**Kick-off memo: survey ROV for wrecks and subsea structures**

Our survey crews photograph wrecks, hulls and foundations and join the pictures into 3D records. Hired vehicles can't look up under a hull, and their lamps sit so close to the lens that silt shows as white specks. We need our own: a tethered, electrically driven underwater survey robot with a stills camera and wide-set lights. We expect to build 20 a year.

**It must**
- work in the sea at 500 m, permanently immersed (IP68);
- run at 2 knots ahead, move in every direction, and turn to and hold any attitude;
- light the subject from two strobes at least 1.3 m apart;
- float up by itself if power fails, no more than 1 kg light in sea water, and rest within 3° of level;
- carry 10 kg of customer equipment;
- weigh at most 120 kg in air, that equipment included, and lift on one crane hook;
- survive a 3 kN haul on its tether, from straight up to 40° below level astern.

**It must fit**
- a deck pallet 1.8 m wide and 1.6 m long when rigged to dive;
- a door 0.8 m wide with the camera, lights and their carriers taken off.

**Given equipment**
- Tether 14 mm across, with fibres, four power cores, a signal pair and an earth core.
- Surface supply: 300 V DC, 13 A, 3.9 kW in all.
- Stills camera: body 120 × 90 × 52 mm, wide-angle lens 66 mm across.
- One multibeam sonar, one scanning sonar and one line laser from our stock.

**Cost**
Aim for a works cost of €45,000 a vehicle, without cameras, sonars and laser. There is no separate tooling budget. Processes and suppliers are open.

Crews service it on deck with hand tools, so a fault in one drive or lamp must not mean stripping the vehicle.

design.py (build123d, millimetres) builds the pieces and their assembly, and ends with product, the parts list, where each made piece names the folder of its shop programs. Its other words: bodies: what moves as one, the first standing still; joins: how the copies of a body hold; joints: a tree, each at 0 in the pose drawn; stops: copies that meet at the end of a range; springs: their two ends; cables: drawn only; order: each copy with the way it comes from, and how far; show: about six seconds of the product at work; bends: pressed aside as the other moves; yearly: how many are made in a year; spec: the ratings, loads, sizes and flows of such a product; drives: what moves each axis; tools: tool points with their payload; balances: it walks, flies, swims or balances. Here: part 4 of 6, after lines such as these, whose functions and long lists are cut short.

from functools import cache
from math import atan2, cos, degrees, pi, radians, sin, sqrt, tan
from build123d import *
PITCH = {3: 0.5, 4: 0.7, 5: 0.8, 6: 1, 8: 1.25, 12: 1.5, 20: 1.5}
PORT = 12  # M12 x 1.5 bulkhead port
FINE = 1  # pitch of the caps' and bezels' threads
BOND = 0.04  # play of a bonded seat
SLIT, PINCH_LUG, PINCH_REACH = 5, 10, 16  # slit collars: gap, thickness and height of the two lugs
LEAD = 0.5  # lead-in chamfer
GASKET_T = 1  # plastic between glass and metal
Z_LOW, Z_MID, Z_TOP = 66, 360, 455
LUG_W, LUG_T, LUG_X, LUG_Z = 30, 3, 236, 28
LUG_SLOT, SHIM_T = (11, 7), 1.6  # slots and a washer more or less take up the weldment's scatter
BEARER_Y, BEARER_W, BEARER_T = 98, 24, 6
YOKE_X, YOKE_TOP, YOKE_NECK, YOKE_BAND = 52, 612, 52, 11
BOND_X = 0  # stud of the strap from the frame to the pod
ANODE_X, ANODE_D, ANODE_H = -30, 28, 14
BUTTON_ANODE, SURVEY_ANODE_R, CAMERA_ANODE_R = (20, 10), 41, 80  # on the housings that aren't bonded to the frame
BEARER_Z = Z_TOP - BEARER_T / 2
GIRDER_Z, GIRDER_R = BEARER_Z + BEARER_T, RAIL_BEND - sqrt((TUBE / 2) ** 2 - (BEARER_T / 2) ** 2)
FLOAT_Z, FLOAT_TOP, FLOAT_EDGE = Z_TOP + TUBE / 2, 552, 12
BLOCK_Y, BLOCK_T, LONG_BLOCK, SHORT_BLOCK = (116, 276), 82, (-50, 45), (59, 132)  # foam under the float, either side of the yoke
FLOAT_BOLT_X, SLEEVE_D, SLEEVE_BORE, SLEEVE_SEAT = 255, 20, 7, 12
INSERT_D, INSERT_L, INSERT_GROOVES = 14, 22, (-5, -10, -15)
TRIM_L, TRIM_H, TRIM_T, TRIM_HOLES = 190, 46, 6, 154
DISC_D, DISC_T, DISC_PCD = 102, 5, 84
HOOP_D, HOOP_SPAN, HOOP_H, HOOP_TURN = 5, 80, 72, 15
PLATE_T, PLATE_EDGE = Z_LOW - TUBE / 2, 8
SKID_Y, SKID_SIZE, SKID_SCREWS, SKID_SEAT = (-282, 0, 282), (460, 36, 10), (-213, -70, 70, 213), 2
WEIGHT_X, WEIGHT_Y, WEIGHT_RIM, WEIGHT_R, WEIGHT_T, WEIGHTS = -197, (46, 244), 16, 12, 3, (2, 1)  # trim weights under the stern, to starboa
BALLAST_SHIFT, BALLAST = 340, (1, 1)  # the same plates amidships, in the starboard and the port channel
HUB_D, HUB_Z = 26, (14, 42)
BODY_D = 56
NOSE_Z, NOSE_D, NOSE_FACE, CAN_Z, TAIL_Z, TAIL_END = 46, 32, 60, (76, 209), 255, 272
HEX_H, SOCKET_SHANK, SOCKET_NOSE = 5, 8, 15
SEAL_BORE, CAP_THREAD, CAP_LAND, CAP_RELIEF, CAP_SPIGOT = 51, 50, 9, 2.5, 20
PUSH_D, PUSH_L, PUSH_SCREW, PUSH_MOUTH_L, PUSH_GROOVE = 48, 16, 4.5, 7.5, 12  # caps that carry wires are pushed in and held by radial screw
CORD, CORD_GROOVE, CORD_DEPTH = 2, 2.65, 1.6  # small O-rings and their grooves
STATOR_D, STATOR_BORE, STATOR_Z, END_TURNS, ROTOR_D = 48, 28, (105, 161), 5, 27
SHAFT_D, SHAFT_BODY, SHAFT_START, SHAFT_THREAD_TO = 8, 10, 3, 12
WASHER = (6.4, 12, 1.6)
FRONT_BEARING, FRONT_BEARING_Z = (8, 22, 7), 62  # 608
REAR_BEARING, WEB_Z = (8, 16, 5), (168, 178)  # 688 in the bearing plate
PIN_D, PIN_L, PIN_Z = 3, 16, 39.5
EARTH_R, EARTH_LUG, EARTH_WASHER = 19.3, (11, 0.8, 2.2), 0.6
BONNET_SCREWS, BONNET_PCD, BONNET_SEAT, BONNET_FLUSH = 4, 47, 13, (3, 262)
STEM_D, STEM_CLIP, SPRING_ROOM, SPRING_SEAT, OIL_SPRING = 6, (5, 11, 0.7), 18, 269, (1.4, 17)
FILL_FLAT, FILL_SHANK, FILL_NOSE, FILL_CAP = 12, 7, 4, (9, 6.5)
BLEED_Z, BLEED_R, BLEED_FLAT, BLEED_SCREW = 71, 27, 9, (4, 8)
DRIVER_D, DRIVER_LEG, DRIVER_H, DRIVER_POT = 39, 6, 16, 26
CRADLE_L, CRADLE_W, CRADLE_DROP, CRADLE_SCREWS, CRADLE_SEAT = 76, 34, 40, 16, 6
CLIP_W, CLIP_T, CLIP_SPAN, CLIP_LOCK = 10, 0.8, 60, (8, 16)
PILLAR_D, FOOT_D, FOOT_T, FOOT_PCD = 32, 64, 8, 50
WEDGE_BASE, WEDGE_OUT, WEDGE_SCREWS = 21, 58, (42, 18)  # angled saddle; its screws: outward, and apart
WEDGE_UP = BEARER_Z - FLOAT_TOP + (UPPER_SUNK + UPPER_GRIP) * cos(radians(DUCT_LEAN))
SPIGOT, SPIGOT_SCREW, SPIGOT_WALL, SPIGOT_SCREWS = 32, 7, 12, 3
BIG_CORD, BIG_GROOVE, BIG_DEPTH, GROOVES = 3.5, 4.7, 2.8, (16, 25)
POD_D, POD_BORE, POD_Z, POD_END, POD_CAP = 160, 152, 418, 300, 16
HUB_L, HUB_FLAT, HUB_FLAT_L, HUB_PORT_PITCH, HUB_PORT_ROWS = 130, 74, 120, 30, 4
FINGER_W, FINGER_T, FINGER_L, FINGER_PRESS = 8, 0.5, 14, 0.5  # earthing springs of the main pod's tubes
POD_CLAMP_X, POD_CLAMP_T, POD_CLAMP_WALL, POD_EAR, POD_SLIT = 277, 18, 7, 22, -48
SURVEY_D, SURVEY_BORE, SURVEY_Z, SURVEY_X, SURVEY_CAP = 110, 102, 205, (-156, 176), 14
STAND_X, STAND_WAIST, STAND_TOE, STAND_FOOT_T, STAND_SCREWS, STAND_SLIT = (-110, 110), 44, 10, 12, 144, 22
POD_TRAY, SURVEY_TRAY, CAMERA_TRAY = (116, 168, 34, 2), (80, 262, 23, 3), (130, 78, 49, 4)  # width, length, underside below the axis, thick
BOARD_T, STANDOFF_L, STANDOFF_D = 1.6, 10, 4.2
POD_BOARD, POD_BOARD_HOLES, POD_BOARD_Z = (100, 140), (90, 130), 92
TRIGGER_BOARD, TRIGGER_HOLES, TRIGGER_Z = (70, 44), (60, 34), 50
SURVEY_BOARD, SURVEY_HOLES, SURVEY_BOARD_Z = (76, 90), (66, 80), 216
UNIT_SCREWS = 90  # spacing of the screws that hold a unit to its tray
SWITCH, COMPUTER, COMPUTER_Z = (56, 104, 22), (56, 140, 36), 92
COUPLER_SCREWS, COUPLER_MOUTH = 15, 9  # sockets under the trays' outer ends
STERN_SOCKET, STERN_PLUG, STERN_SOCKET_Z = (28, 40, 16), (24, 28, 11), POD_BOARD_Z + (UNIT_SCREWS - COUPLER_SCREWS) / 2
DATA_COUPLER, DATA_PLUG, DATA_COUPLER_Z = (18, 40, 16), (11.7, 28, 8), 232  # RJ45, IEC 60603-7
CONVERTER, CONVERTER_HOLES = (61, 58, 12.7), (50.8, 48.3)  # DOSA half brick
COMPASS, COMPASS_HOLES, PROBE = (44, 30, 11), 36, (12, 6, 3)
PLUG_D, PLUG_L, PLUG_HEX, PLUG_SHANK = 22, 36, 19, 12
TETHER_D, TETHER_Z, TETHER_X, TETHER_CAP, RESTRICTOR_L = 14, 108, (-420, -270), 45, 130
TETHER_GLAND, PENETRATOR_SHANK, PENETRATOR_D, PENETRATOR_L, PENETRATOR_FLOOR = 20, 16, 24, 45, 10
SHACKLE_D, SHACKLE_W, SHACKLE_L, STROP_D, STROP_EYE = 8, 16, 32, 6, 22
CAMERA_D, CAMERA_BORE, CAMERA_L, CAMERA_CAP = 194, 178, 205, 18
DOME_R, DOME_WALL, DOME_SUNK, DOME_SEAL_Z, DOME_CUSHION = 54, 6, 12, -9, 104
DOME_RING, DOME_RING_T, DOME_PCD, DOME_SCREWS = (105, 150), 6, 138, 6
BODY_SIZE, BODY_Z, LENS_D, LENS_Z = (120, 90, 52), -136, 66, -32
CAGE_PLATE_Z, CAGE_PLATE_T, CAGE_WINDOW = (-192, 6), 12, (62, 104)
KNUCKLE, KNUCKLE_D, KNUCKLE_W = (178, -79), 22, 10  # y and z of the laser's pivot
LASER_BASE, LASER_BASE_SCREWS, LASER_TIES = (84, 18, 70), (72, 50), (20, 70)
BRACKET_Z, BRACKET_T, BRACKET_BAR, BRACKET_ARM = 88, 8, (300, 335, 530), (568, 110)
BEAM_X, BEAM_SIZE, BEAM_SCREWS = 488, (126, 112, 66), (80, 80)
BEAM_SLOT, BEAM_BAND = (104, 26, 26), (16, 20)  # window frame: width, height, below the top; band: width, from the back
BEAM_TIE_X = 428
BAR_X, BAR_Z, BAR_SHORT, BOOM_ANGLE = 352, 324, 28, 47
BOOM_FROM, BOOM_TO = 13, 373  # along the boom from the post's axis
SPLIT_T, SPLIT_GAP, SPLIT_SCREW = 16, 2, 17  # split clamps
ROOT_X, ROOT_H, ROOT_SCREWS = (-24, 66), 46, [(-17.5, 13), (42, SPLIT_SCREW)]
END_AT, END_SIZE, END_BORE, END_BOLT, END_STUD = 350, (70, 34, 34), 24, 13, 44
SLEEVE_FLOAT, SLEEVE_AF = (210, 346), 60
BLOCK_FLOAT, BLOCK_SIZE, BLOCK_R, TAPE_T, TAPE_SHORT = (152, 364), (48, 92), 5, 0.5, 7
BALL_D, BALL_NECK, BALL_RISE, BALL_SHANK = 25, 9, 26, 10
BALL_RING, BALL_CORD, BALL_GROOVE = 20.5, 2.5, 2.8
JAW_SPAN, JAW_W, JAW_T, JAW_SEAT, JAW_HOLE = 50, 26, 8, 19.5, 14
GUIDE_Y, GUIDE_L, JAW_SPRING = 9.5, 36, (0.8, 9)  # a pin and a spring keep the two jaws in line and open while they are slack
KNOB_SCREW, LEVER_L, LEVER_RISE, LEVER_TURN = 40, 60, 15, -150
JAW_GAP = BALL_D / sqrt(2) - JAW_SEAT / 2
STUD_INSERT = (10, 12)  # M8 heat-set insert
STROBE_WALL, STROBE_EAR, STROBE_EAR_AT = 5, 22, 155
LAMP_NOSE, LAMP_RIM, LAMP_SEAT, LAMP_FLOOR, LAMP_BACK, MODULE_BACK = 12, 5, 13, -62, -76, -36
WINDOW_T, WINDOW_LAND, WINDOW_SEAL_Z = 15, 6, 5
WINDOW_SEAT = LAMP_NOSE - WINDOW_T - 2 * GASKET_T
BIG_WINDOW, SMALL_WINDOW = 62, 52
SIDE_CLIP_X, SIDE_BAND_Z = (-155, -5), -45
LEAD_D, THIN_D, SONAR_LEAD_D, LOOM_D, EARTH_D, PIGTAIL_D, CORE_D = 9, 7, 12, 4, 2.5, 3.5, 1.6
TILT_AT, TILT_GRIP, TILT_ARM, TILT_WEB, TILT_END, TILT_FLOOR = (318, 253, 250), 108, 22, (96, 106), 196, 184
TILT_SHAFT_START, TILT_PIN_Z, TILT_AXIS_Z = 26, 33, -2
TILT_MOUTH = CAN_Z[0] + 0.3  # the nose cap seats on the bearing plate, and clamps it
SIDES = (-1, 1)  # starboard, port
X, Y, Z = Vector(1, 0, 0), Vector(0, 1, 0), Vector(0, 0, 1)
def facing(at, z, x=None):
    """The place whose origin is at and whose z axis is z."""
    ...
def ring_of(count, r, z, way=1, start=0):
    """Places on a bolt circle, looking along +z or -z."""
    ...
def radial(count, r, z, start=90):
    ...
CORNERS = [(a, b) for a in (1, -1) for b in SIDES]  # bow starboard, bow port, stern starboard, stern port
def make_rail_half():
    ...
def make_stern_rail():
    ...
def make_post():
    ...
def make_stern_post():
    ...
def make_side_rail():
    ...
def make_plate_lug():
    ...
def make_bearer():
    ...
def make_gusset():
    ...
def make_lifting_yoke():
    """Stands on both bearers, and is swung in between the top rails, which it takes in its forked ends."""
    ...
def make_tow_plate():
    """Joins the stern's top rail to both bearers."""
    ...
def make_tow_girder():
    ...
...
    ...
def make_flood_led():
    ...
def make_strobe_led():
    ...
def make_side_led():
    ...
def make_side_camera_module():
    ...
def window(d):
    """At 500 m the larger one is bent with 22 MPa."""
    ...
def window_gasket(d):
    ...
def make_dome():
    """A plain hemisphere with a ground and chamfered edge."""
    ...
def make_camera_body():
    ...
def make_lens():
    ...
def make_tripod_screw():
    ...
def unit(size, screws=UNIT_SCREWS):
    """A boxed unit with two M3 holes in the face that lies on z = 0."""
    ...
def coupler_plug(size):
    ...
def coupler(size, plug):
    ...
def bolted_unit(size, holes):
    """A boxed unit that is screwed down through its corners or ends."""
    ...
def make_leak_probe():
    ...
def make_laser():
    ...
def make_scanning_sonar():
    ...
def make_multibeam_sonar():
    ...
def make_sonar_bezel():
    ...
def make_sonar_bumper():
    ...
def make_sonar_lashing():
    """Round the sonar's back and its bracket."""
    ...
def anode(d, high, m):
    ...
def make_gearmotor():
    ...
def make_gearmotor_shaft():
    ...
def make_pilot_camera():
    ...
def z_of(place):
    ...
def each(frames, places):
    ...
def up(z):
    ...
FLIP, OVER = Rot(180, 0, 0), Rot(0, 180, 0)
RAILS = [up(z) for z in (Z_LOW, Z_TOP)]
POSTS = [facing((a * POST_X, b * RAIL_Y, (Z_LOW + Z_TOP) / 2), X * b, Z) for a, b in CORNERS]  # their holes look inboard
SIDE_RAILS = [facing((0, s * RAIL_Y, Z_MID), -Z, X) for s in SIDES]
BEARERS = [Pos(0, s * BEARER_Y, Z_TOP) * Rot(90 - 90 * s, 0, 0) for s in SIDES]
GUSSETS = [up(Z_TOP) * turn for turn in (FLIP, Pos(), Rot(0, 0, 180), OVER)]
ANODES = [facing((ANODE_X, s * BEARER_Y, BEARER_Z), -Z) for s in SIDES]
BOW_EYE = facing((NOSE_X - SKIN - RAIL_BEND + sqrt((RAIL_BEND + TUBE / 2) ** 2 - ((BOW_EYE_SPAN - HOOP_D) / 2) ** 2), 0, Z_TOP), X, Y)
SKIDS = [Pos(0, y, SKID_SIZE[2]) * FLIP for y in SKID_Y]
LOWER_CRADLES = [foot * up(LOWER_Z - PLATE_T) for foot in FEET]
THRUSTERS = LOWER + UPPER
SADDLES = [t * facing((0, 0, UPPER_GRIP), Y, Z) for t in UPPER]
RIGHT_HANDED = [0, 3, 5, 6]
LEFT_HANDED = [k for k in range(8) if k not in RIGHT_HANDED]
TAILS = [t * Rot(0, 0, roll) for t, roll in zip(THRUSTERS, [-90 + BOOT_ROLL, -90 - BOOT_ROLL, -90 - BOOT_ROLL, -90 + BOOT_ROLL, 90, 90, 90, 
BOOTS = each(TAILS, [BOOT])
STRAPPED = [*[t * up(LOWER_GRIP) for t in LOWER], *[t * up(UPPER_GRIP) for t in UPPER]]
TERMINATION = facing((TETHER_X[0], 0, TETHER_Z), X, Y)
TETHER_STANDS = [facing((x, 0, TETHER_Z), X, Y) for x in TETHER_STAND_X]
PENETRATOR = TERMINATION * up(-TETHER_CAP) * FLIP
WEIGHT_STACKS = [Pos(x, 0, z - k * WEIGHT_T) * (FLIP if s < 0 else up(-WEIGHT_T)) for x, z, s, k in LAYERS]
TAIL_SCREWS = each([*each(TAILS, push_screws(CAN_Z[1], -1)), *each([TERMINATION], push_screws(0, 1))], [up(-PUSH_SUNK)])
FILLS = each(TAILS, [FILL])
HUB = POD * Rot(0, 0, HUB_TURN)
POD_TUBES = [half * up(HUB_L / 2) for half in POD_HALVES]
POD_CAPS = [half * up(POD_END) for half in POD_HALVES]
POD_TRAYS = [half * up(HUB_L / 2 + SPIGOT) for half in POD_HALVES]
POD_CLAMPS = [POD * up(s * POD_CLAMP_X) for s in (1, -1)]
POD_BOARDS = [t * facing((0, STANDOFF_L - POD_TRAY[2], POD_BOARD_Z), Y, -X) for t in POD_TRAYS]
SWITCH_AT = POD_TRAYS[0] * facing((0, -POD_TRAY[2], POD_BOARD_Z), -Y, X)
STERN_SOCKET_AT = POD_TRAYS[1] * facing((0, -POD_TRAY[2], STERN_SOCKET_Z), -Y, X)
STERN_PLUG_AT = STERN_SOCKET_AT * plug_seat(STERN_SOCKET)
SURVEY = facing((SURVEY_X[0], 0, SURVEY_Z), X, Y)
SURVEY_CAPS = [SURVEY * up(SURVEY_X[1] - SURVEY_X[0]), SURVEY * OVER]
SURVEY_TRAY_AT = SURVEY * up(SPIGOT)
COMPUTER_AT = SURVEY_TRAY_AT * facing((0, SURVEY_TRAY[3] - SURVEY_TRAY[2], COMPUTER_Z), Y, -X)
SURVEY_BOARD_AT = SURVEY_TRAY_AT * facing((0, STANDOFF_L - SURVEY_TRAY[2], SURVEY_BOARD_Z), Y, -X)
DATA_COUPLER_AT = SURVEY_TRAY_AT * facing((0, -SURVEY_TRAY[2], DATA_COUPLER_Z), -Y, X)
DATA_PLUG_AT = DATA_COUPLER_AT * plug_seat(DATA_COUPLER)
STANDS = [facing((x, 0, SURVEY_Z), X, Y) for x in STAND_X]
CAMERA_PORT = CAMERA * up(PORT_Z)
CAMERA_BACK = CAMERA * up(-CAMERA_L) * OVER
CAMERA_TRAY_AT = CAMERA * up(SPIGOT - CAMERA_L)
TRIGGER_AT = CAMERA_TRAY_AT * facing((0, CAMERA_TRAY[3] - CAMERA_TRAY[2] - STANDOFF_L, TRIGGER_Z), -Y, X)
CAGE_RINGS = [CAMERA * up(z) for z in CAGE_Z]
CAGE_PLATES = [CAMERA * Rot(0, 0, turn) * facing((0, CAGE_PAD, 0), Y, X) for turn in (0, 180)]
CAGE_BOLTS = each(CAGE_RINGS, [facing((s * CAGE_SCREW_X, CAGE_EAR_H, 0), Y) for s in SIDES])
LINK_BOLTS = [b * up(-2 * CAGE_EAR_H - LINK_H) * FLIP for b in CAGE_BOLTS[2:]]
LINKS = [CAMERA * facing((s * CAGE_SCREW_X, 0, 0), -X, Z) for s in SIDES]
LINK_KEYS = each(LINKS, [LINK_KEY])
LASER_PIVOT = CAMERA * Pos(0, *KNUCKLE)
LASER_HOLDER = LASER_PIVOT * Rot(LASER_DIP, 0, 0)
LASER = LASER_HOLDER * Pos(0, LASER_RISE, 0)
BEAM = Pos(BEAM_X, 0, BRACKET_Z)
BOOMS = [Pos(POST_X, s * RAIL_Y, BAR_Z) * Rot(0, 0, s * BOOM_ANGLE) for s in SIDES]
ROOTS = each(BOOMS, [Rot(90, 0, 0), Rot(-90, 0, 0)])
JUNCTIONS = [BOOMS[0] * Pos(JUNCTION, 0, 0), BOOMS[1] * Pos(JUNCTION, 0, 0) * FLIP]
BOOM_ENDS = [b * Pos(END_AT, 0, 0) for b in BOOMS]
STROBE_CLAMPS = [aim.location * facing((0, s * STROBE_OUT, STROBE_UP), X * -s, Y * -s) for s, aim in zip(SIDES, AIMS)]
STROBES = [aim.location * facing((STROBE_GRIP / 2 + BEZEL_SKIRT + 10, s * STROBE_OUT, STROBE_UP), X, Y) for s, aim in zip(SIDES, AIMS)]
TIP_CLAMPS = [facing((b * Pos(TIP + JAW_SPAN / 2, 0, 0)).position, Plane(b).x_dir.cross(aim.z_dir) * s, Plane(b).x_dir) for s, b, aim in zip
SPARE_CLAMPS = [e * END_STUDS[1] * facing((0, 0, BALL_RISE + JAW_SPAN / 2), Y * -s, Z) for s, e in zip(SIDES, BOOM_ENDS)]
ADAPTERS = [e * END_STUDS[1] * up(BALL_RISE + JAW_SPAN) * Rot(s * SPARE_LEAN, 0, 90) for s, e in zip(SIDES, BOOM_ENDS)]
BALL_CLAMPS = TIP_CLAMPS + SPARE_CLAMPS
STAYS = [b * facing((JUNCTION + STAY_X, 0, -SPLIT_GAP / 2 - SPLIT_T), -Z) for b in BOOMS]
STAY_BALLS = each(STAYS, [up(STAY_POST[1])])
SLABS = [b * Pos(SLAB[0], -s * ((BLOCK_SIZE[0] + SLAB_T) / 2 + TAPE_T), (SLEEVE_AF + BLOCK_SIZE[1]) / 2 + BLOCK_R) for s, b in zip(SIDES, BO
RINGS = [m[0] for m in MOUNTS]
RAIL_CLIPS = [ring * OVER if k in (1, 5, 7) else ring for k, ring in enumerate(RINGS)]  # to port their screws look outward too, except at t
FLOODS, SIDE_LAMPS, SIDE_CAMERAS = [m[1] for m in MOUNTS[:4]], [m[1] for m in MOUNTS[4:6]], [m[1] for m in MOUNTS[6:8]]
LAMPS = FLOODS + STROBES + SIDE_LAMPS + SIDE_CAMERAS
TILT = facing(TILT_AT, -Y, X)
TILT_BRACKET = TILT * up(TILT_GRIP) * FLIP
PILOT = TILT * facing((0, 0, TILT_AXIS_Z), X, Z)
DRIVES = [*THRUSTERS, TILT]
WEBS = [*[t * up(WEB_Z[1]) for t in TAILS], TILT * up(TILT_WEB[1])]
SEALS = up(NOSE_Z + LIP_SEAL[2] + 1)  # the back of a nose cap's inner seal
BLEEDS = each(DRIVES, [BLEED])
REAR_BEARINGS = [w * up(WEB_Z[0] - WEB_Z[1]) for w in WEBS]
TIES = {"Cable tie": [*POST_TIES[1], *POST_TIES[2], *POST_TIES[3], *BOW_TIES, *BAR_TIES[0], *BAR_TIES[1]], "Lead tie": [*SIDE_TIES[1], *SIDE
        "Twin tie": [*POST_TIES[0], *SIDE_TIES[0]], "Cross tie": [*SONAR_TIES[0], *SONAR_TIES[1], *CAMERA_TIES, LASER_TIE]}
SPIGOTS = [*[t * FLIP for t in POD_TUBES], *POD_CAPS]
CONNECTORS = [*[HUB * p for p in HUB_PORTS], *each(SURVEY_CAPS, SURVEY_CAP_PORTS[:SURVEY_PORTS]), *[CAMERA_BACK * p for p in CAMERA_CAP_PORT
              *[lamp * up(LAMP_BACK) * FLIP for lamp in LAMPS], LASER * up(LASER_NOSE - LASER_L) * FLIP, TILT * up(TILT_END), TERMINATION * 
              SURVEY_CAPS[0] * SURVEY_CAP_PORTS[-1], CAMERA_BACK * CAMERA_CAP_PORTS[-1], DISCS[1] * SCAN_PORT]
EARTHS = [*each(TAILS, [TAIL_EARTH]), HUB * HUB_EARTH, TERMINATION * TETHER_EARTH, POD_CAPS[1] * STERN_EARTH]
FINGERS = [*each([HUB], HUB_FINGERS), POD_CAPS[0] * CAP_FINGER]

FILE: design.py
EARTH_SEATS = [*each(EARTHS, [up(EARTH_LUG[1])]), *each(FINGERS, [up(FINGER_T)])]
BONDS = [HUB * HUB_BOND, facing((BOND_X, BEARER_Y, BEARER_Z), -Z, X)]
HOUSING_ANODES = [*each(SURVEY_CAPS, [SURVEY_ANODE]), CAMERA_BACK * CAMERA_ANODE]
PROBES = [*each(POD_TRAYS, [Pos(0, -tray_screws(POD_BORE))]), SURVEY_TRAY_AT * Pos(0, -tray_screws(SURVEY_BORE)), CAMERA_PORT * Pos(0, -tray_screws(CAMERA_BORE), -SPIGOT) * OVER,
          TERMINATION * Pos(0, -EARTH_R, PUSH_L)]
VENTS = [POD_CAPS[1] * STERN_PORTS[0], SURVEY_CAPS[1] * SURVEY_CAP_PORTS[-1], CAMERA_BACK * CAMERA_CAP_PORTS[3]]
PINCHES = [*[c * POD_PINCH for c in POD_CLAMPS], *[c * stand_pinch(SURVEY_D, STAND_SLIT) for c in STANDS], *[c * LINK_PINCH for c in LINKS], *[c * RING_PINCH for c in RINGS],
           *each([TILT_BRACKET], TILT_PINCHES), PILOT * FLIP * PILOT_PINCH, *[c * stand_pinch(BODY_D, 90) for c in TETHER_STANDS]]
POD_SCREWS = each(POD_TUBES, [p for z in (SPIGOT_SCREW, POD_END - HUB_L / 2 - SPIGOT_SCREW) for p in radial(SPIGOT_SCREWS, POD_D / 2, z)])
SURVEY_SCREWS = each(SURVEY_CAPS, radial(SPIGOT_SCREWS, SURVEY_D / 2, -SPIGOT_SCREW))
CAMERA_SCREWS = each([CAMERA_PORT, CAMERA_BACK], radial(SPIGOT_SCREWS, CAMERA_D / 2, -SPIGOT_SCREW))
TRAYS = [*[(t, POD_BORE, POD_TRAY) for t in POD_TRAYS], (SURVEY_TRAY_AT, SURVEY_BORE, SURVEY_TRAY), (CAMERA_TRAY_AT, CAMERA_BORE, CAMERA_TRAY)]
TRAY_SCREWS = [t * p for t, bore, size in TRAYS for p in ring_of(2, tray_screws(bore), size[3])]
BOARD_HOLES = [*each(POD_BOARDS, [Pos(*p) for p in grid(POD_BOARD_HOLES, 0)]), *[TRIGGER_AT * Pos(*p) for p in grid(TRIGGER_HOLES, 0)], *[SURVEY_BOARD_AT * Pos(*p) for p in grid(SURVEY_HOLES, 0)]]
UNITS = [(SWITCH_AT, UNIT_SCREWS, POD_TRAY), (COMPUTER_AT, UNIT_SCREWS, SURVEY_TRAY), (STERN_SOCKET_AT, COUPLER_SCREWS, POD_TRAY), (DATA_COUPLER_AT, COUPLER_SCREWS, SURVEY_TRAY)]
UNIT_BOLTS = [place * facing((0, s * apart / 2, -size[3]), -Z) for place, apart, size in UNITS for s in SIDES]
TRIPOD_AT = CAMERA_TRAY_AT * facing((0, -CAMERA_TRAY[2], TRIPOD_Z), -Y)
SPLIT_TOP = SPLIT_GAP / 2 + SPLIT_T
ROOT_BOLTS = each(ROOTS, [Pos(x, y, SPLIT_TOP) for x, y in ROOT_SCREWS])
JUNCTION_BOLTS = each(JUNCTIONS, [Pos(p) * FLIP * up(SPLIT_TOP) for p in JUNCTION_SCREWS])
END_BOLTS = [e * facing((END_BOLT, s * END_SIZE[1] / 2, 0), Y * s) for s, e in zip(SIDES, BOOM_ENDS)]
END_SETS = each(BOOM_ENDS, [END_SET_AT])
SADDLE_BOLTS = each(SADDLES, [WEDGE * Pos(-WEDGE_SCREWS[0], s * WEDGE_SCREWS[1] / 2, WEDGE_UP + BEARER_T) for s in SIDES])
CAGE_SCREWS = each(CAGE_PLATES, [Pos(x, -z, CAGE_PLATE_T) for x, z in CAGE_PAD_BOLTS])
LASER_SCREWS = [CAGE_PLATES[0] * Pos(x, -z, CAGE_PLATE_T + LASER_BASE[1]) for x, z in LASER_BOLTS]
LASER_PIN = LASER_PIVOT * facing((-KNUCKLE_W, 0, 0), -X)
STROBE_BOLTS = [c * STROBE_PINCH for c in STROBE_CLAMPS]
NUTS = [*[t * up(HUB_Z[0] - WASHER[2]) * FLIP for t in THRUSTERS], LASER_PIN * up(-2 * KNUCKLE_W) * FLIP, *[b * up(-SLIT - 2 * STROBE_WALL) * FLIP for b in STROBE_BOLTS]]
# screws that draw acetal on to a steel thread have a washer, and are tightened to 2 N m
SEATS = {"Foot screw": each(FEET, each(FOOT_SCREWS, [up(FOOT_T)])), "Pod clamp screw": [facing((a * POD_CLAMP_X, b * BEARER_Y, BEARER_Z - POD_EAR), -Z) for a, b in CORNERS],
         "Stand screw": each(STAND_BOLTS + TETHER_BOLTS, [up(STAND_FOOT_T)])}
SEATED = [(screw, k) for screw, places in SEATS.items() for k in range(len(places))]
RING_SCREWS = each(RAIL_CLIPS, [CLIP_SCREW])
LEVERS = [c * up(JAW_GAP + JAW_T) * Rot(0, 0, -s * LEVER_TURN) for s, c in zip(SIDES, TIP_CLAMPS)]
KNOBS = [c * up(JAW_GAP + JAW_T) * Rot(0, 0, -35 * s) for s, c in zip(SIDES, SPARE_CLAMPS)]
STUDS = [*each(BOOM_ENDS, END_STUDS), *[c * STROBE_STUD for c in STROBE_CLAMPS]]
BALLS = [*each(STUDS + STAY_BALLS, [up(BALL_RISE)]), *ADAPTERS]
PUSH_RINGS = [*each(TAILS, [up(CAN_Z[1] - PUSH_GROOVE)]), TERMINATION * up(PUSH_GROOVE)]
GASKETS = [up(WINDOW_SEAT), up(LAMP_NOSE - GASKET_T)]
CAP_RING, PUSH_RING, POD_RING, SURVEY_RING, CAMERA_RING, DOME_SEAL = 47.5, 44.5, 146, 96, 172, 107.5  # bores of the O-rings


def on_washers(screw):
    return each(SEATS[screw], [up(WASHER[2])])


def tied(kind):
    return [place for _, place in TIES[kind]]


def copies(piece, places):
    return [place * piece for place in places]


if __name__ == "__main__":
    stud_m3 = sleeve(3, STANDOFF_D, 0, STANDOFF_L)
    side_housing = make_side_housing()
    assembly = Compound(children=[
        *copies(make_rail_half(), RAILS),  # Rail half
        *copies(make_stern_rail(), each(RAILS, [Rot(0, 0, 180)])),  # Stern rail
        *copies(make_post(), POSTS[:2]),  # Post
        *copies(make_stern_post(), POSTS[2:]),  # Stern post
        *copies(make_side_rail(), SIDE_RAILS),  # Side rail
        *copies(make_plate_lug(), LUGS),  # Plate lug
        *copies(make_bearer(), BEARERS),  # Bearer
        *copies(make_gusset(), GUSSETS),  # Gusset
        facing((YOKE_X, 0, 0), X, Y) * make_lifting_yoke(),  # Lifting yoke-1
        up(Z_TOP) * make_tow_plate(),  # Tow plate-1
        up(GIRDER_Z) * make_tow_girder(),  # Tow girder-1
        Rot(90, 0, 0) * make_tow_eye(),  # Tow eye-1
        BOW_EYE * make_bow_eye(),  # Bow eye-1
        SHACKLE * make_shackle(),  # Shackle-1
        SHACKLE * SHACKLE_PIN * make_shackle_pin(),  # Shackle pin-1
        GRIP * make_cable_grip(),  # Cable grip-1
        THIMBLE * make_grip_thimble(),  # Grip thimble-1
        *copies(anode(ANODE_D, ANODE_H, 6), ANODES),  # Anode
        *copies(cap_screw(6, 16), each(ANODES, [up(ANODE_H - 6)])),  # Anode screw
        *copies(anode(*BUTTON_ANODE, 4), HOUSING_ANODES),  # Housing anode
        *copies(cap_screw(4, 12), each(HOUSING_ANODES, [up(BUTTON_ANODE[1] - 4)])),  # Housing anode screw
        *copies(ring_terminal(5), BONDS),  # Bond lug
        *copies(sleeve(5.3, 10, 0, EARTH_WASHER), each(BONDS, [up(EARTH_LUG[1])])),  # Bond lock washer
        *copies(cap_screw(5, 10), each(BONDS, [up(EARTH_WASHER + EARTH_LUG[1])])),  # Bond screw
        Pos() * make_float(),  # Float-1
        *copies(make_long_block(), [Pos(LONG_BLOCK[0], s * sum(BLOCK_Y) / 2, FLOAT_Z - BLOCK_T / 2) for s in SIDES]),  # Long float block
        *copies(make_short_block(), [Pos(SHORT_BLOCK[0], s * sum(BLOCK_Y) / 2, FLOAT_Z - BLOCK_T / 2) for s in SIDES]),  # Short float block
        *copies(make_float_sleeve(), FLOAT_BOLTS),  # Float sleeve
        *copies(cap_screw(6, 90), each(FLOAT_BOLTS, [up(-SLEEVE_SEAT)])),  # Float bolt
        *copies(make_float_insert(), INSERTS + PLATE_INSERTS),  # Float insert
        *copies(make_float_trim_plate(), HIGH_TRIMS),  # Float trim plate
        *copies(make_trim_plate(), LOW_TRIMS),  # Trim plate
        *copies(sunk_screw(6, 25), each(HIGH_TRIMS + LOW_TRIMS, each(TRIM_SCREWS, [up(TRIM_T)]))),  # Trim screw
        DISCS[0] * make_blanking_disc(),  # Blanking disc-1
        *copies(sunk_screw(6, 25), each([DISCS[0] * up(DISC_T + 1)], DISC_SCREWS)),  # Disc screw
        DISCS[1] * make_sonar_base(),  # Sonar base-1
        DISCS[1] * Rot(0, 0, HOOP_TURN) * make_outer_hoop(),  # Outer hoop-1
        DISCS[1] * Rot(0, 0, HOOP_TURN + 90) * make_inner_hoop(),  # Inner hoop-1
        DISCS[1] * make_scanning_sonar(),  # Scanning sonar-1
        *copies(sunk_screw(3, 12), each([DISCS[1] * up(DISC_T)], SCAN_BOLTS)),  # Sonar screw
        *copies(button_screw(6, 20), each([DISCS[1] * up(DISC_T)], DISC_SCREWS)),  # Sonar base screw
        Pos() * make_lower_plate(),  # Lower plate-1
        *copies(make_skid(), SKIDS),  # Skid
        *copies(sunk_screw(6, 25), each(SKID_BOLTS, [up(SKID_SIZE[2] - SKID_SEAT)])),  # Skid screw
        *copies(make_trim_weight(), WEIGHT_STACKS),  # Trim weight
        *copies(button_screw(6, 20), [p * up(WEIGHTS[k // 2] * WEIGHT_T) for k, p in enumerate(WEIGHT_BOLTS)]),  # Weight screw
        *copies(button_screw(6, 20), [p * up(BALLAST[k // 2] * WEIGHT_T) for k, p in enumerate(BALLAST_BOLTS)]),  # Ballast screw
        *copies(sleeve(*WASHER[:2], 0, SHIM_T), SHIMS),  # Lug shim
        *copies(button_screw(6, 20), each(LUGS, [up(LUG_T)])),  # Lug screw
        *copies(make_pedestal(), FEET),  # Pedestal
        *copies(sleeve(*WASHER[:2], 0, WASHER[2]), [SEATS[screw][k] for screw, k in SEATED]),  # Seat washer
        *copies(cap_screw(6, 20), on_washers("Foot screw")),  # Foot screw
        *copies(make_cradle(), LOWER_CRADLES),  # Cradle
        *copies(cap_screw(5, 20), each(LOWER_CRADLES, each(CRADLE_BOLTS, [up(CRADLE_SEAT - CRADLE_DROP)]))),  # Cradle screw
        *copies(make_angled_saddle(), SADDLES),  # Angled saddle
        *copies(cap_screw(5, 20), SADDLE_BOLTS),  # Saddle screw
        *copies(make_hose_clip(), each(STRAPPED, [up(s * CLIP_SPAN / 2) for s in SIDES])),  # Hose clip
        *copies(make_motor_can(), TAILS),  # Motor can
        *copies(make_nose_cap(), DRIVES),  # Nose cap
        *copies(make_tail_cap(), TAILS),  # Tail cap
        *copies(make_bonnet(), TAILS),  # Compensator bonnet
        *copies(cap_screw(3, 20), each(TAILS, each(BONNET_BOLTS, [up(BONNET_SEAT)]))),  # Bonnet screw
        *copies(make_bleed_screw(), BLEEDS),  # Bleed screw
        *copies(o_ring(CAP_RING, CORD), each(DRIVES, [up(CAN_Z[0] + CAP_LAND / 2)])),  # Cap O-ring
        *copies(o_ring(PUSH_RING, CORD), PUSH_RINGS),  # Tail O-ring
        *copies(sunk_screw(3, 8), TAIL_SCREWS),  # Tail screw
        *copies(make_bearing_plate(), WEBS),  # Bearing plate
        *copies(make_stator(), THRUSTERS),  # Thruster stator
        *copies(sleeve(SHAFT_BODY + BOND, ROTOR_D, *STATOR_Z), THRUSTERS),  # Thruster rotor
        *copies(make_propeller_shaft(), THRUSTERS),  # Propeller shaft
        *copies(outer_ring(FRONT_BEARING), each(DRIVES, [up(FRONT_BEARING_Z)])),  # Front bearing outer ring
        *copies(inner_ring(FRONT_BEARING), each(DRIVES, [up(FRONT_BEARING_Z)])),  # Front bearing inner ring
        *copies(outer_ring(REAR_BEARING), REAR_BEARINGS),  # Rear bearing outer ring
        *copies(inner_ring(REAR_BEARING), REAR_BEARINGS),  # Rear bearing inner ring
        *copies(make_lip_seal(), each(THRUSTERS, [SEALS, SEALS * FLIP])),  # Lip seal
        *copies(make_motor_driver(), WEBS[:8]),  # Motor driver
        *copies(cap_screw(3, 16), each(WEBS[:8], each(WEB_SCREWS, [up(DRIVER_LEG + BOARD_T)]))),  # Driver screw
        *copies(make_wire_bush(), each(WEBS[:8], WEB_WIRES)),  # Wire bush
        *copies(ring_terminal(3), EARTHS),  # Earth lug
        *copies(make_earth_finger(), FINGERS),  # Earth finger
        *copies(sleeve(3.2, 6, 0, EARTH_WASHER), EARTH_SEATS),  # Earth lock washer
        *copies(cap_screw(3, 8), each(EARTH_SEATS, [up(EARTH_WASHER)])),  # Earth screw
        *copies(make_piston(), TAILS),  # Compensator piston
        *copies(make_diaphragm(), TAILS),  # Rolling diaphragm
        *copies(coil(OIL_SPRING, SPRING_SEAT - PISTON_Z), each(TAILS, [up(PISTON_Z)])),  # Compensator spring
        *copies(make_stem_clip(), each(TAILS, [up(CLIP_Z)])),  # Stem clip
        *copies(make_fill_valve(), FILLS),  # Fill valve
        *copies(make_fill_cap(), each(FILLS, [up(HEX_H)])),  # Fill valve cap
        *copies(make_thruster_socket(), BOOTS),  # Thruster socket
        *copies(make_cable_boot(), BOOTS),  # Cable boot
        *copies(make_nozzle(), THRUSTERS),  # Nozzle
        *copies(cap_screw(3, 20), each(THRUSTERS, SPIDER_SCREWS)),  # Nozzle screw
        *copies(dowel(PIN_L), [*each(THRUSTERS, [facing((-PIN_L / 2, 0, PIN_Z), X)]), TILT * facing((-PIN_L / 2, 0, TILT_PIN_Z), X)]),  # Drive pin
        *copies(make_right_propeller(), [THRUSTERS[k] for k in RIGHT_HANDED]),  # Right propeller
        *copies(make_left_propeller(), [THRUSTERS[k] for k in LEFT_HANDED]),  # Left propeller
        *copies(sleeve(*WASHER[:2], 0, WASHER[2]), each(THRUSTERS, [up(HUB_Z[0] - WASHER[2])])),  # Propeller washer
        *copies(lock_nut(6), NUTS),  # Lock nut
        HUB * make_pod_hub(),  # Pod hub-1
        *copies(make_pod_tube(), POD_TUBES),  # Pod tube
        POD_CAPS[0] * make_pod_bow_cap(),  # Pod bow cap-1
        POD_CAPS[1] * make_pod_stern_cap(),  # Pod stern cap-1
        *copies(o_ring(POD_RING, BIG_CORD), each(SPIGOTS, [up(-z) for z in GROOVES])),  # Pod O-ring
        *copies(sunk_screw(4, 10), POD_SCREWS),  # Pod screw

        *copies(make_pod_tray(), POD_TRAYS),  # Pod tray
        *copies(cap_screw(4, 12), TRAY_SCREWS),  # Tray screw
        *copies(stud_m3, each(BOARD_HOLES, [up(-STANDOFF_L)])),  # Standoff
        *copies(cap_screw(3, 8), each(BOARD_HOLES, [up(BOARD_T)])),  # Board screw
        POD_BOARDS[0] * make_controller_board(),  # Controller board-1
        POD_BOARDS[1] * make_power_board(),  # Power board-1
        SWITCH_AT * unit(SWITCH),  # Fibre switch-1
        STERN_SOCKET_AT * coupler(STERN_SOCKET, STERN_PLUG),  # Stern socket-1
        STERN_PLUG_AT * coupler_plug(STERN_PLUG),  # Stern plug-1
        POD_CAPS[1] * bolted_unit(CONVERTER, CONVERTER_BOLTS),  # Converter-1
        *copies(cap_screw(3, 20), each(POD_CAPS[1:], each(CONVERTER_BOLTS, [up(CONVERTER[2])]))),  # Converter screw
        POD_CAPS[0] * bolted_unit(COMPASS, COMPASS_BOLTS),  # Compass-1
        *copies(cap_screw(3, 16), each(POD_CAPS[:1], each(COMPASS_BOLTS, [up(COMPASS[2])]))),  # Compass screw
        *copies(make_leak_probe(), PROBES),  # Leak probe
        *copies(cap_screw(3, 8), UNIT_BOLTS),  # Unit screw
        POD_CAPS[1] * STERN_PORTS[1] * make_depth_sensor(),  # Depth sensor-1
        *copies(make_vent_plug(), VENTS),  # Vent plug
        *copies(make_connector(), CONNECTORS),  # Connector
        *copies(make_pod_clamp(), POD_CLAMPS),  # Pod clamp
        *copies(cap_screw(6, 30), on_washers("Pod clamp screw")),  # Pod clamp screw
        *copies(cap_screw(5, 25), PINCHES),  # Pinch screw
        SURVEY * make_survey_tube(),  # Survey pod tube-1
        *copies(make_survey_cap(), SURVEY_CAPS),  # Survey pod cap
        *copies(o_ring(SURVEY_RING, BIG_CORD), each(SURVEY_CAPS, [up(-z) for z in GROOVES])),  # Survey pod O-ring
        *copies(sunk_screw(4, 10), SURVEY_SCREWS),  # Survey pod screw
        SURVEY_TRAY_AT * make_survey_tray(),  # Survey tray-1
        COMPUTER_AT * unit(COMPUTER),  # Survey computer-1
        DATA_COUPLER_AT * coupler(DATA_COUPLER, DATA_PLUG),  # Ethernet coupler-1
        DATA_PLUG_AT * coupler_plug(DATA_PLUG),  # Ethernet plug-1
        SURVEY_BOARD_AT * make_survey_board(),  # Survey board-1
        *copies(make_pod_stand(), STANDS),  # Pod stand
        *copies(cap_screw(6, 25), on_washers("Stand screw")),  # Stand screw
        *copies(make_termination_stand(), TETHER_STANDS),  # Termination stand
        TERMINATION * make_termination_can(),  # Termination can-1
        TERMINATION * make_termination_cap(),  # Termination cap-1
        TERMINATION * TETHER_VENT * make_bleed_screw(),  # Termination vent screw-1
        PENETRATOR * make_tether_penetrator(),  # Tether penetrator-1
        PENETRATOR * make_bend_restrictor(),  # Bend restrictor-1
        CAMERA * make_camera_tube(),  # Camera tube-1
        CAMERA_PORT * make_camera_port(),  # Camera port-1
        CAMERA_PORT * up(-DOME_SUNK) * make_dome(),  # Dome-1
        CAMERA_PORT * up(-DOME_SUNK) * sleeve(2 * (DOME_R - DOME_WALL), 2 * DOME_R, -GASKET_T, 0),  # Dome gasket-1
        CAMERA_PORT * up(DOME_SEAL_Z) * o_ring(DOME_SEAL, CORD),  # Dome O-ring-1
        CAMERA_PORT * up(CORD / 2) * o_ring(DOME_CUSHION, CORD),  # Dome cushion-1
        CAMERA_PORT * make_dome_ring(),  # Dome ring-1
        *copies(sunk_screw(4, 14), each([CAMERA_PORT * up(DOME_RING_T)], DOME_BOLTS)),  # Dome screw
        CAMERA_BACK * make_camera_cap(),  # Camera cap-1
        *copies(o_ring(CAMERA_RING, BIG_CORD), each([CAMERA_PORT, CAMERA_BACK], [up(-z) for z in GROOVES])),  # Camera O-ring
        *copies(sunk_screw(4, 14), CAMERA_SCREWS),  # Camera screw
        CAMERA_TRAY_AT * make_camera_tray(),  # Camera tray-1
        CAMERA * up(BODY_Z) * make_camera_body(),  # Camera body-1
        CAMERA * up(BODY_Z + BODY_SIZE[2] / 2) * make_lens(),  # Lens-1
        TRIPOD_AT * make_tripod_screw(),  # Tripod screw-1
        TRIGGER_AT * make_trigger_board(),  # Trigger board-1
        *copies(make_cage_cap(), CAGE_RINGS),  # Cage cap
        *copies(make_cage_saddle(), each(CAGE_RINGS, [Rot(0, 0, 180)])),  # Cage saddle
        CAGE_PLATES[0] * make_cage_top(),  # Cage top-1
        CAGE_PLATES[1] * make_cage_bottom(),  # Cage bottom-1
        *copies(sunk_screw(6, 25), CAGE_SCREWS),  # Cage screw
        *copies(cap_screw(6, 45), CAGE_BOLTS),  # Cage bolt
        *copies(cap_screw(6, 30), LINK_BOLTS),  # Link bolt
        *copies(cap_screw(5, 10), LINK_KEYS),  # Link key screw
        *copies(make_camera_link(), LINKS),  # Camera link
        LASER_PIVOT * make_laser_base(),  # Laser base-1
        *copies(cap_screw(5, 30), LASER_SCREWS),  # Laser base screw
        LASER_HOLDER * make_laser_holder(),  # Laser holder-1
        LASER_PIN * cap_screw(6, 30),  # Laser pivot screw-1
        LASER * make_laser(),  # Laser-1
        *copies(make_laser_tie(), [LASER * up(z) for z in LASER_TIES]),  # Laser tie
        up(BRACKET_Z) * make_sonar_bracket(),  # Sonar bracket-1
        *copies(make_bracket_spacer(), BRACKET_BOLTS),  # Bracket spacer
        *copies(cap_screw(6, 55), each(BRACKET_BOLTS, [up(BRACKET_Z + BRACKET_T - PLATE_T)])),  # Bracket bolt
        REST * make_camera_rest(),  # Camera rest-1
        *copies(button_screw(6, 12), each([REST], REST_ENDS)),  # Rest end screw
        *copies(sunk_screw(5, 20), REST_BOLTS),  # Rest screw
        BEAM * make_multibeam_sonar(),  # Multibeam sonar-1
        BEAM * Pos(BEAM_SIZE[0] / 2, 0, -BEAM_SLOT[2]) * make_sonar_bezel(),  # Sonar bezel-1
        BEAM * Pos(BEAM_BAND[1] - BEAM_SIZE[0] / 2, 0, 0) * make_sonar_bumper(),  # Sonar bumper-1
        Pos(BEAM_TIE_X, 0, BRACKET_Z) * make_sonar_lashing(),  # Sonar lashing-1
        *copies(cap_screw(6, 20), BEAM_BOLTS),  # Multibeam screw
        facing((BAR_X, -BAR_HALF, BAR_Z), z_of(LINK_KEYS[0]), Y) * make_crossbar(),  # Crossbar-1
        *copies(make_boom(), each(BOOMS, [Pos(BOOM_FROM, 0, 0)])),  # Boom
        *copies(make_root_clamp(), ROOTS),  # Root clamp
        *copies(cap_screw(5, 30), ROOT_BOLTS),  # Root screw
        *copies(make_junction_clamp(), JUNCTIONS),  # Junction clamp
        *copies(make_junction_cap(), each(JUNCTIONS, [FLIP])),  # Junction cap
        *copies(cap_screw(5, 30), JUNCTION_BOLTS),  # Junction screw
        *copies(make_stay_post(), STAYS),  # Stay post
        *copies(make_ball_stud(), STAY_BALLS),  # Stay ball
        *copies(make_sleeve_float(), each(BOOMS, [Pos(SLEEVE_FLOAT[0], 0, 0)])),  # Sleeve float
        *copies(make_boom_float(), each(BOOMS, [Pos(BLOCK_FLOAT[0], 0, 0)])),  # Boom float
        *copies(make_tape_wrap(), BOOMS),  # Tape wrap
        *copies(make_boom_slab(), SLABS),  # Boom slab
        *copies(make_boom_end(), BOOM_ENDS),  # Boom end
        *copies(cap_screw(5, 45), END_BOLTS),  # End bolt
        *copies(lock_nut(5), each(END_BOLTS, [up(-END_SIZE[1]) * FLIP])),  # End nut
        *copies(make_end_set_screw(), END_SETS),  # End set screw
        *copies(make_ball_stud(), STUDS),  # Ball stud
        *copies(o_ring(BALL_RING, BALL_CORD), BALLS),  # Ball O-ring
        *copies(sleeve(8, STUD_INSERT[0], -STUD_INSERT[1], 0), STUDS[4:]),  # Stud insert
        *copies(make_ball_jaw(), BALL_CLAMPS),  # Ball clamp plate
        *copies(make_tapped_jaw(), each(BALL_CLAMPS, [FLIP])),  # Tapped clamp plate
        *copies(dowel(GUIDE_L), each(BALL_CLAMPS, [Pos(0, GUIDE_Y, -JAW_GAP - JAW_T)])),  # Guide pin
        *copies(coil(JAW_SPRING, 2 * JAW_GAP), each(BALL_CLAMPS, [up(-JAW_GAP)])),  # Clamp spring
        *copies(make_clamp_lever(), LEVERS),  # Clamp lever
        *copies(make_t_knob(), KNOBS),  # Clamp knob
        *copies(make_lamp_adapter(), ADAPTERS),  # Lamp adapter
        *copies(make_strobe_clamp(), STROBE_CLAMPS),  # Strobe clamp
        *copies(cap_screw(6, 25), STROBE_BOLTS),  # Strobe bolt
        *copies(make_rail_clip(), RAIL_CLIPS),  # Rail clip
        *copies(make_clip_liner(), each(RAIL_CLIPS, [Rot(0, 90, 0)])),  # Clip liner
        *copies(make_lamp_ring(), RINGS),  # Lamp ring
        *copies(button_screw(6, 12), RING_SCREWS),  # Ring screw
        *copies(make_flood_housing(), FLOODS),  # Flood lamp housing
        *copies(make_flood_bezel(), FLOODS),  # Flood lamp bezel
        *copies(make_flood_led(), FLOODS),  # Flood lamp LED
        *copies(make_strobe_housing(), STROBES),  # Strobe housing
        *copies(make_strobe_bezel(), STROBES),  # Strobe bezel
        *copies(make_strobe_led(), STROBES),  # Strobe LED
        *copies(side_housing, SIDE_LAMPS),  # Side lamp housing
        *copies(make_side_bezel(), SIDE_LAMPS),  # Side lamp bezel
        *copies(make_side_led(), SIDE_LAMPS),  # Side lamp LED
        *copies(side_housing, SIDE_CAMERAS),  # Side camera housing
        *copies(make_side_camera_bezel(), SIDE_CAMERAS),  # Side camera bezel
        *copies(make_side_camera_module(), SIDE_CAMERAS),  # Side camera module
        *copies(make_housing_clip(), each(SIDE_CAMERAS, [up(SIDE_BAND_Z)])),  # Housing clip
        *copies(window(BIG_WINDOW), LAMPS[:6]),  # Big window
        *copies(window(SMALL_WINDOW), LAMPS[6:]),  # Small window
        *copies(o_ring(BIG_WINDOW - LEAD, CORD), each(LAMPS[:6], [up(WINDOW_SEAL_Z)])),  # Big window O-ring
        *copies(o_ring(SMALL_WINDOW - LEAD, CORD), each(LAMPS[6:], [up(WINDOW_SEAL_Z)])),  # Small window O-ring
        *copies(window_gasket(BIG_WINDOW), each(LAMPS[:6], GASKETS)),  # Big window gasket
        *copies(window_gasket(SMALL_WINDOW), each(LAMPS[6:], GASKETS)),  # Small window gasket
        *copies(cable_tie(THIN_D), tied("Cable tie")),  # Cable tie
        *copies(cable_tie(LEAD_D), tied("Lead tie")),  # Lead tie
        *copies(cable_tie(LEAD_D, 2), tied("Twin tie")),  # Twin tie
        *copies(make_cross_tie(), tied("Cross tie")),  # Cross tie
        TILT_BRACKET * make_tilt_bracket(),  # Tilt bracket-1
        TILT * SEALS * make_seal_backup_ring(),  # Seal backup ring-1
        TILT * SEALS * FLIP * make_swivel_seal(),  # Swivel seal-1
        TILT * make_tilt_can(),  # Tilt can-1
        TILT * make_tilt_shaft(),  # Tilt shaft-1
        WEBS[8] * make_gearmotor(),  # Tilt gearmotor-1
        WEBS[8] * make_gearmotor_shaft(),  # Tilt gearmotor shaft-1
        *copies(cap_screw(3, 12), each(WEBS[8:], each(WEB_SCREWS, [up(3)]))),  # Gearmotor screw
        TILT * TILT_SET * up(-LEAD) * make_set_screw(),  # Set screw-1
        PILOT * FLIP * make_pilot_holder(),  # Pilot camera holder-1
        PILOT * make_pilot_camera(),  # Pilot camera-1
    ])


# ================================================================ the product
def xyz(v):
    return [round(c, 4) + 0.0 for c in Vector(v)]


def n(name, k=0):
    return f"{name}-{k + 1}"


def some(name, count, group=0, first=0):
    """The copies of a piece that belong to one of several alike groups."""
    return [n(name, first + group * count + k) for k in range(count)]


def made(name, material, finish, **more):
    return {name: {"folder": name.lower().replace(" ", "_"), "material": material, "finish": finish, **more}}


def bought(name, what, finish=None, material=None, grams=None, **more):
    given = {"finish": finish, "material": material, "grams": grams}
    return {name: {"bought": what, **{k: v for k, v in given.items() if v}, **more}}


def standard(what, *names):
    return {name: {"bought": what, "finish": "stainless steel", "material": STAINLESS} for name in names}


def thread(male, d, pitch, start, end, place=Pos()):
    return {"male": male, "d": d, "pitch": pitch, "from": xyz((place * up(start)).position), "to": xyz((place * up(end)).position)}


def cap_thread(male, face, way):
    start, end = (CAP_LAND + CAP_RELIEF, CAP_SPIGOT) if male else (CAP_LAND + 1, CAP_SPIGOT + 1)
    return thread(male, CAP_THREAD, FINE, face + way * start, face + way * end)


def lamp_threads(male, window):
    return [thread(male, lamp_thread(window), FINE, LAMP_NOSE - (LEAD if male else 3), -2)]


def port(depth, place=Pos(), d=PORT):
    return thread(False, d, PITCH[d], 0, -depth, place)


def shank_thread(d, length):
    return [thread(True, d, PITCH[d], 0, -length)]


STAINLESS, ALLOY, SHEET_ALLOY, ACETAL, NYLON = "stainless steel 316", "aluminium 6061-T6", "aluminium 5052-H32", "acetal (POM)", "PA12"
POLISHED, BLACK, GREY, BLUE, NAVY = "polished stainless steel", "#17181a anodised aluminium", "#b9b6a8 anodised aluminium", "#0c4f7c anodised aluminium", "#12283c anodised aluminium"
BLACK_PLASTIC, YELLOW = "black plastic", "#f0be0a"
MOTOR = "frameless brushless motor 48 x 56, 300 V, 1.2 N m at 3000 rpm, with Hall sensors"
GEARMOTOR = "geared DC servo motor 24 V 5 W, self-locking, 0.6 N m, with driver and position potentiometer"
MULTIBEAM = "multibeam imaging sonar 720 kHz, 24 V 16 W"
SHACKLE_NAME = "D shackle with 8 mm screw pin, 24 kN"
GRIP_NAME = "braided aramid cable grip for 12 to 18 mm, with offset thimble eye, 14 kN"
PENETRATOR_NAME = "water-blocked tether penetrator M20 with O-ring and moulded bend restrictor, 100 bar, 600 V 15 A"
STERN_SOCKET_NAME = "keyed chassis socket with latching plug, 2 poles 25 A and 4 poles 3 A"
DATA_COUPLER_NAME = "shielded RJ45 chassis coupler with patch plug"
LAMP_PORT = port(LAMP_FLOOR - LAMP_BACK, up(LAMP_BACK) * FLIP)

PIECES = {
    **{k: v for name in ("Rail half", "Stern rail", "Post", "Stern post", "Side rail", "Plate lug", "Bearer", "Gusset", "Lifting yoke", "Tow plate", "Tow girder", "Tow eye", "Bow eye",
                         "Sonar base", "Outer hoop", "Inner hoop", "Crossbar", "Boom", "Tilt shaft")
       for k, v in made(name, STAINLESS, POLISHED).items()},
    **made("Propeller shaft", STAINLESS, "stainless steel", threads=[thread(True, 6, 1, SHAFT_START, SHAFT_THREAD_TO)]),
    **made("Float", "foam", YELLOW + " paint"),
    **made("Boom float", "foam", "#c8701e plastic"),
    **made("Boom slab", "foam", "#d9a21e plastic"),
    **made("Long float block", "foam", "#d9a21e plastic"),
    **made("Short float block", "foam", "#d9a21e plastic"),
    **made("Skid", "HDPE", BLACK_PLASTIC),
    **made("Compensator piston", ACETAL, BLACK_PLASTIC),
    **made("Lower plate", "foam", YELLOW + " paint"),
    **made("Trim weight", STAINLESS, "stainless steel"),
    **made("Seal backup ring", ACETAL, "white plastic"),
    **made("Trim plate", ACETAL, "#343436 plastic"),
    **made("Float trim plate", ACETAL, "#343436 plastic"),
    **made("Float sleeve", ALLOY, "aluminium"),
    **made("Float insert", STAINLESS, "stainless steel", threads=[thread(False, 6, 1, 0, 2 - INSERT_L)]),
    **made("Blanking disc", ALLOY, "#46484c anodised aluminium"),
    **{k: v for name in ("Pedestal", "Cradle", "Termination stand", "Angled saddle", "Pod clamp", "Pod stand", "Cage cap", "Cage saddle", "Cage top", "Cage bottom", "Camera rest", "Bracket spacer")
       for k, v in made(name, ACETAL, BLACK_PLASTIC).items()},
    **{k: v for name in ("Nozzle", "Laser base", "Laser holder", "Strobe clamp") for k, v in made(name, NYLON, BLACK_PLASTIC).items()},
    **made("Right propeller", NYLON, "#c81e28 plastic"),
    **made("Left propeller", NYLON, "#c81e28 plastic"),
    **made("Motor can", ALLOY, BLACK, threads=[cap_thread(False, CAN_Z[0], 1)]),
    **made("Nose cap", ALLOY, BLACK, threads=[cap_thread(True, CAN_Z[0], 1)]),
    **made("Tail cap", ALLOY, BLACK),
    **made("Compensator bonnet", ALLOY, BLACK),
    **made("Tilt can", ALLOY, BLACK, threads=[cap_thread(False, TILT_MOUTH, 1), port(TILT_END - TILT_FLOOR, up(TILT_END))]),
    **made("Termination can", ALLOY, BLACK, threads=[port(PLUG_SHANK, up(TETHER_CAN))]),
    **made("Termination cap", ALLOY, BLACK, threads=[port(18, up(-TETHER_CAP) * FLIP, TETHER_GLAND)]),
    **{k: v for name in ("Bearing plate", "Root clamp", "Sonar bracket") for k, v in made(name, ALLOY, "aluminium").items()},
    **{k: v for name in ("Pod hub", "Pod tube", "Pod bow cap", "Pod stern cap") for k, v in made(name, ALLOY, GREY).items()},
    **made("Survey pod tube", ALLOY, NAVY),
    **made("Survey pod cap", ALLOY, NAVY, threads=[port(SURVEY_CAP, up(SURVEY_CAP))]),
    **{k: v for name in ("Camera tube", "Camera port") for k, v in made(name, ALLOY, BLUE).items()},
    **made("Camera cap", ALLOY, BLUE, threads=[port(CAMERA_CAP, up(CAMERA_CAP))]),
    **{k: v for name in ("Pod tray", "Survey tray", "Camera tray") for k, v in made(name, SHEET_ALLOY, "aluminium").items()},
    **{k: v for name in ("Controller board", "Power board", "Trigger board", "Survey board") for k, v in made(name, "FR4", "green").items()},
    **{k: v for name in ("Dome ring", "Camera link", "Junction clamp", "Junction cap", "Boom end", "Ball clamp plate", "Tapped clamp plate", "Lamp ring", "Tilt bracket", "Pilot camera holder")
       for k, v in made(name, ALLOY, BLACK).items()},
    **made("Flood lamp housing", ALLOY, BLACK, threads=[*lamp_threads(True, BIG_WINDOW), LAMP_PORT]),
    **made("Strobe housing", ALLOY, BLACK, threads=[*lamp_threads(True, BIG_WINDOW), LAMP_PORT]),
    **made("Side lamp housing", ALLOY, BLACK, threads=[*lamp_threads(True, SMALL_WINDOW), LAMP_PORT]),
    **made("Side camera housing", ALLOY, "#1c3f96 anodised aluminium", threads=[*lamp_threads(True, SMALL_WINDOW), LAMP_PORT], folder="side_lamp_housing"),
    **made("Flood lamp bezel", ALLOY, BLACK, threads=lamp_threads(False, BIG_WINDOW)),
    **made("Strobe bezel", ALLOY, BLACK, threads=lamp_threads(False, BIG_WINDOW)),
    **made("Side lamp bezel", ALLOY, BLACK, threads=lamp_threads(False, SMALL_WINDOW)),
    **made("Side camera bezel", ALLOY, "#1c3f96 anodised aluminium", threads=lamp_threads(False, SMALL_WINDOW)),
    **bought("Big window", "toughened sight glass 62 x 15", "clear", "glass", 101),
    **bought("Small window", "toughened sight glass 52 x 15", "clear", "glass", 71),
    **bought("Big window gasket", "nylon flat gasket 50 x 62 x 1", "#c89628 plastic", "PA6", 1.2),
    **bought("Small window gasket", "nylon flat gasket 40 x 52 x 1", "#8c8c88 plastic", "PA6", 1),
    **bought("Dome gasket", "nylon flat gasket 96 x 108 x 1", BLACK_PLASTIC, "PA6", 2.2),
    **bought("Thruster stator", MOTOR, "copper", "steel", 470),
    **bought("Thruster rotor", MOTOR, "dark grey steel", "steel", 205),
    **bought("Motor driver", "pressure-tolerant brushless motor driver 300 V 4 A with RS-485, potted, for 100 bar in oil", "green plastic", "FR4", 22),
    **bought("Tilt gearmotor", GEARMOTOR, "steel", "steel", 115),
    **bought("Tilt gearmotor shaft", GEARMOTOR, "steel", "steel", 3),
    **{k: v for name, what in (("Front bearing outer ring", "BEARING 608"), ("Front bearing inner ring", "BEARING 608"), ("Rear bearing outer ring", "BEARING 688"), ("Rear bearing inner ring", "BEARING 688"))
       for k, v in bought(name, what).items()},
    **bought("Fill valve", "non-return oil filling valve M6 with O-ring", "stainless steel", STAINLESS, 4, threads=[*shank_thread(6, FILL_SHANK), thread(True, 6, PITCH[6], HEX_H, HEX_H + FILL_NOSE)]),
    **bought("Fill valve cap", "knurled sealing cap M6 with O-ring, 100 bar", "stainless steel", STAINLESS, 2, threads=[thread(False, 6, PITCH[6], 0, FILL_NOSE + 1)]),
    **{k: v for name in ("Bleed screw", "Termination vent screw")
       for k, v in bought(name, "sealing screw M4 x 8 with O-ring under its head, 400 bar", "stainless steel", STAINLESS, 2, threads=shank_thread(*BLEED_SCREW)).items()},
    **bought("Rolling diaphragm", "fabric-reinforced rolling diaphragm for bore 34 and piston 29, 20 stroke, 10 bar", "black rubber", "rubber NBR", 1.5),
    **bought("Earth finger", "earthing contact spring 8 x 0.5 for M3, tinned", "tin", "phosphor bronze", 1, flexible=True),
    **bought("Compensator spring", "compression spring 1.4 x 17 x 52, 10 coils, ground, 1.1 N/mm", "stainless steel", STAINLESS, 6),
    **bought("Clamp spring", "compression spring 0.8 x 9 x 26, 9 coils, ground, 0.9 N/mm", "stainless steel", STAINLESS, 1),
    **bought("Swivel seal", "swivel seal 8 x 16 x 5 for slow turning, 100 bar", "black rubber", "rubber NBR", 2),
    **bought("Earth lug", "crimp ring terminal M3", "tin", "copper"),
    **bought("Bond lug", "sealed crimp ring terminal M5", "tin", "copper"),
    **bought("Wire bush", "snap bush 6 x 10", "white plastic", "PA6", 0.2),
    **bought("Lip seal", "pressure-type rotary shaft lip seal 8 x 16 x 5 with stainless spring, 3 bar at 3000 rpm", "black rubber", "rubber NBR", 2),
    **{k: v for name, bore, cord in (("Cap O-ring", CAP_RING, CORD), ("Tail O-ring", PUSH_RING, CORD), ("Dome cushion", DOME_CUSHION, CORD),
                                     ("Pod O-ring", POD_RING, BIG_CORD), ("Survey pod O-ring", SURVEY_RING, BIG_CORD), ("Camera O-ring", CAMERA_RING, BIG_CORD),
                                     ("Dome O-ring", DOME_SEAL, CORD), ("Big window O-ring", BIG_WINDOW - LEAD, CORD), ("Small window O-ring", SMALL_WINDOW - LEAD, CORD))
       for k, v in bought(name, f"ORING {bore}x{cord}", material="rubber NBR").items()},
    **bought("Ball O-ring", f"ORING {BALL_RING}x{BALL_CORD}", "#c8502d rubber", "silicone"),
    **bought("Connector", "subsea bulkhead connector M12 with plug and locking sleeve, 600 V 15 A", "#c4202a plastic", "rubber CR", 55, threads=shank_thread(PORT, PLUG_SHANK)),  # their inserts differ, and the supply's two carry fibres too
    **bought("Thruster socket", "keyed subsea bulkhead socket M12 with O-ring, 5 poles, 600 V 5 A", "stainless steel", STAINLESS, 22, threads=[*shank_thread(PORT, SOCKET_SHANK), thread(True, PORT, PITCH[PORT], HEX_H, SOCKET_NOSE)]),
    **bought("Cable boot", "moulded subsea plug M12 with locking sleeve, 5 poles, 600 V 5 A", "black rubber", "rubber CR", 18, threads=[thread(False, PORT, PITCH[PORT], HEX_H, SOCKET_NOSE)]),
    **bought("Vent plug", "vacuum test vent plug M12 with O-ring", "stainless steel", STAINLESS, 30, threads=shank_thread(PORT, PLUG_SHANK)),
    **bought("Depth sensor", "pressure sensor 100 bar M12, 3.3 V I2C", "stainless steel", STAINLESS, 45, threads=shank_thread(PORT, PLUG_SHANK)),
    **bought("Tether penetrator", PENETRATOR_NAME, "stainless steel", STAINLESS, 170, threads=shank_thread(TETHER_GLAND, PENETRATOR_SHANK)),
    **bought("Bend restrictor", PENETRATOR_NAME, BLACK_PLASTIC, "TPU", 75),
    **bought("Cable grip", GRIP_NAME, "#5a4c16 fabric", "fabric", 52),
    **bought("Grip thimble", GRIP_NAME, "stainless steel", STAINLESS, 12),

    **bought("Shackle", SHACKLE_NAME, "stainless steel", STAINLESS, 46, threads=[port(SHACKLE_D, SHACKLE_PIN * up(-SHACKLE_W - SHACKLE_D), SHACKLE_D)]),
    **bought("Shackle pin", SHACKLE_NAME, "stainless steel", STAINLESS, 19, threads=[thread(True, SHACKLE_D, PITCH[SHACKLE_D], 2 - SHACKLE_W - SHACKLE_D, -SHACKLE_W - 2 * SHACKLE_D)]),
    **bought("Hose clip", "worm-drive hose clip 60-80", "stainless steel", STAINLESS, 22, flexible=True),
    **bought("Housing clip", "worm-drive hose clip 50-70", "stainless steel", STAINLESS, 19, flexible=True),
    **bought("Rail clip", "P-clip 36, half-hard band 32 x 1", "stainless steel", STAINLESS, 40, flexible=True),
    **bought("Clip liner", "slit rubber liner 22 x 36 x 38", "black rubber", "rubber EPDM", 26),
    **{k: v for name in ("Cable tie", "Lead tie", "Twin tie") for k, v in bought(name, "cable tie 4.8 x 160", BLACK_PLASTIC, "PA6", 1, flexible=True).items()},
    **bought("Cross tie", "double-loop cable tie 4.8 x 200", BLACK_PLASTIC, "PA6", 1.5, flexible=True),
    **bought("Laser tie", "cable tie 4.8 x 160", BLACK_PLASTIC, "PA6", 1, flexible=True),
    **bought("Sonar lashing", "cable tie 4.8 x 430", "grey plastic", "PA6", 2.5, flexible=True),
    **bought("Ball stud", "25 mm lamp ball on M8 stud", BLACK, ALLOY, 30, threads=shank_thread(8, BALL_SHANK)),
    **bought("Stay ball", "25 mm ball on M8 stud", "#b4282d anodised aluminium", ALLOY, 30, threads=shank_thread(8, BALL_SHANK)),
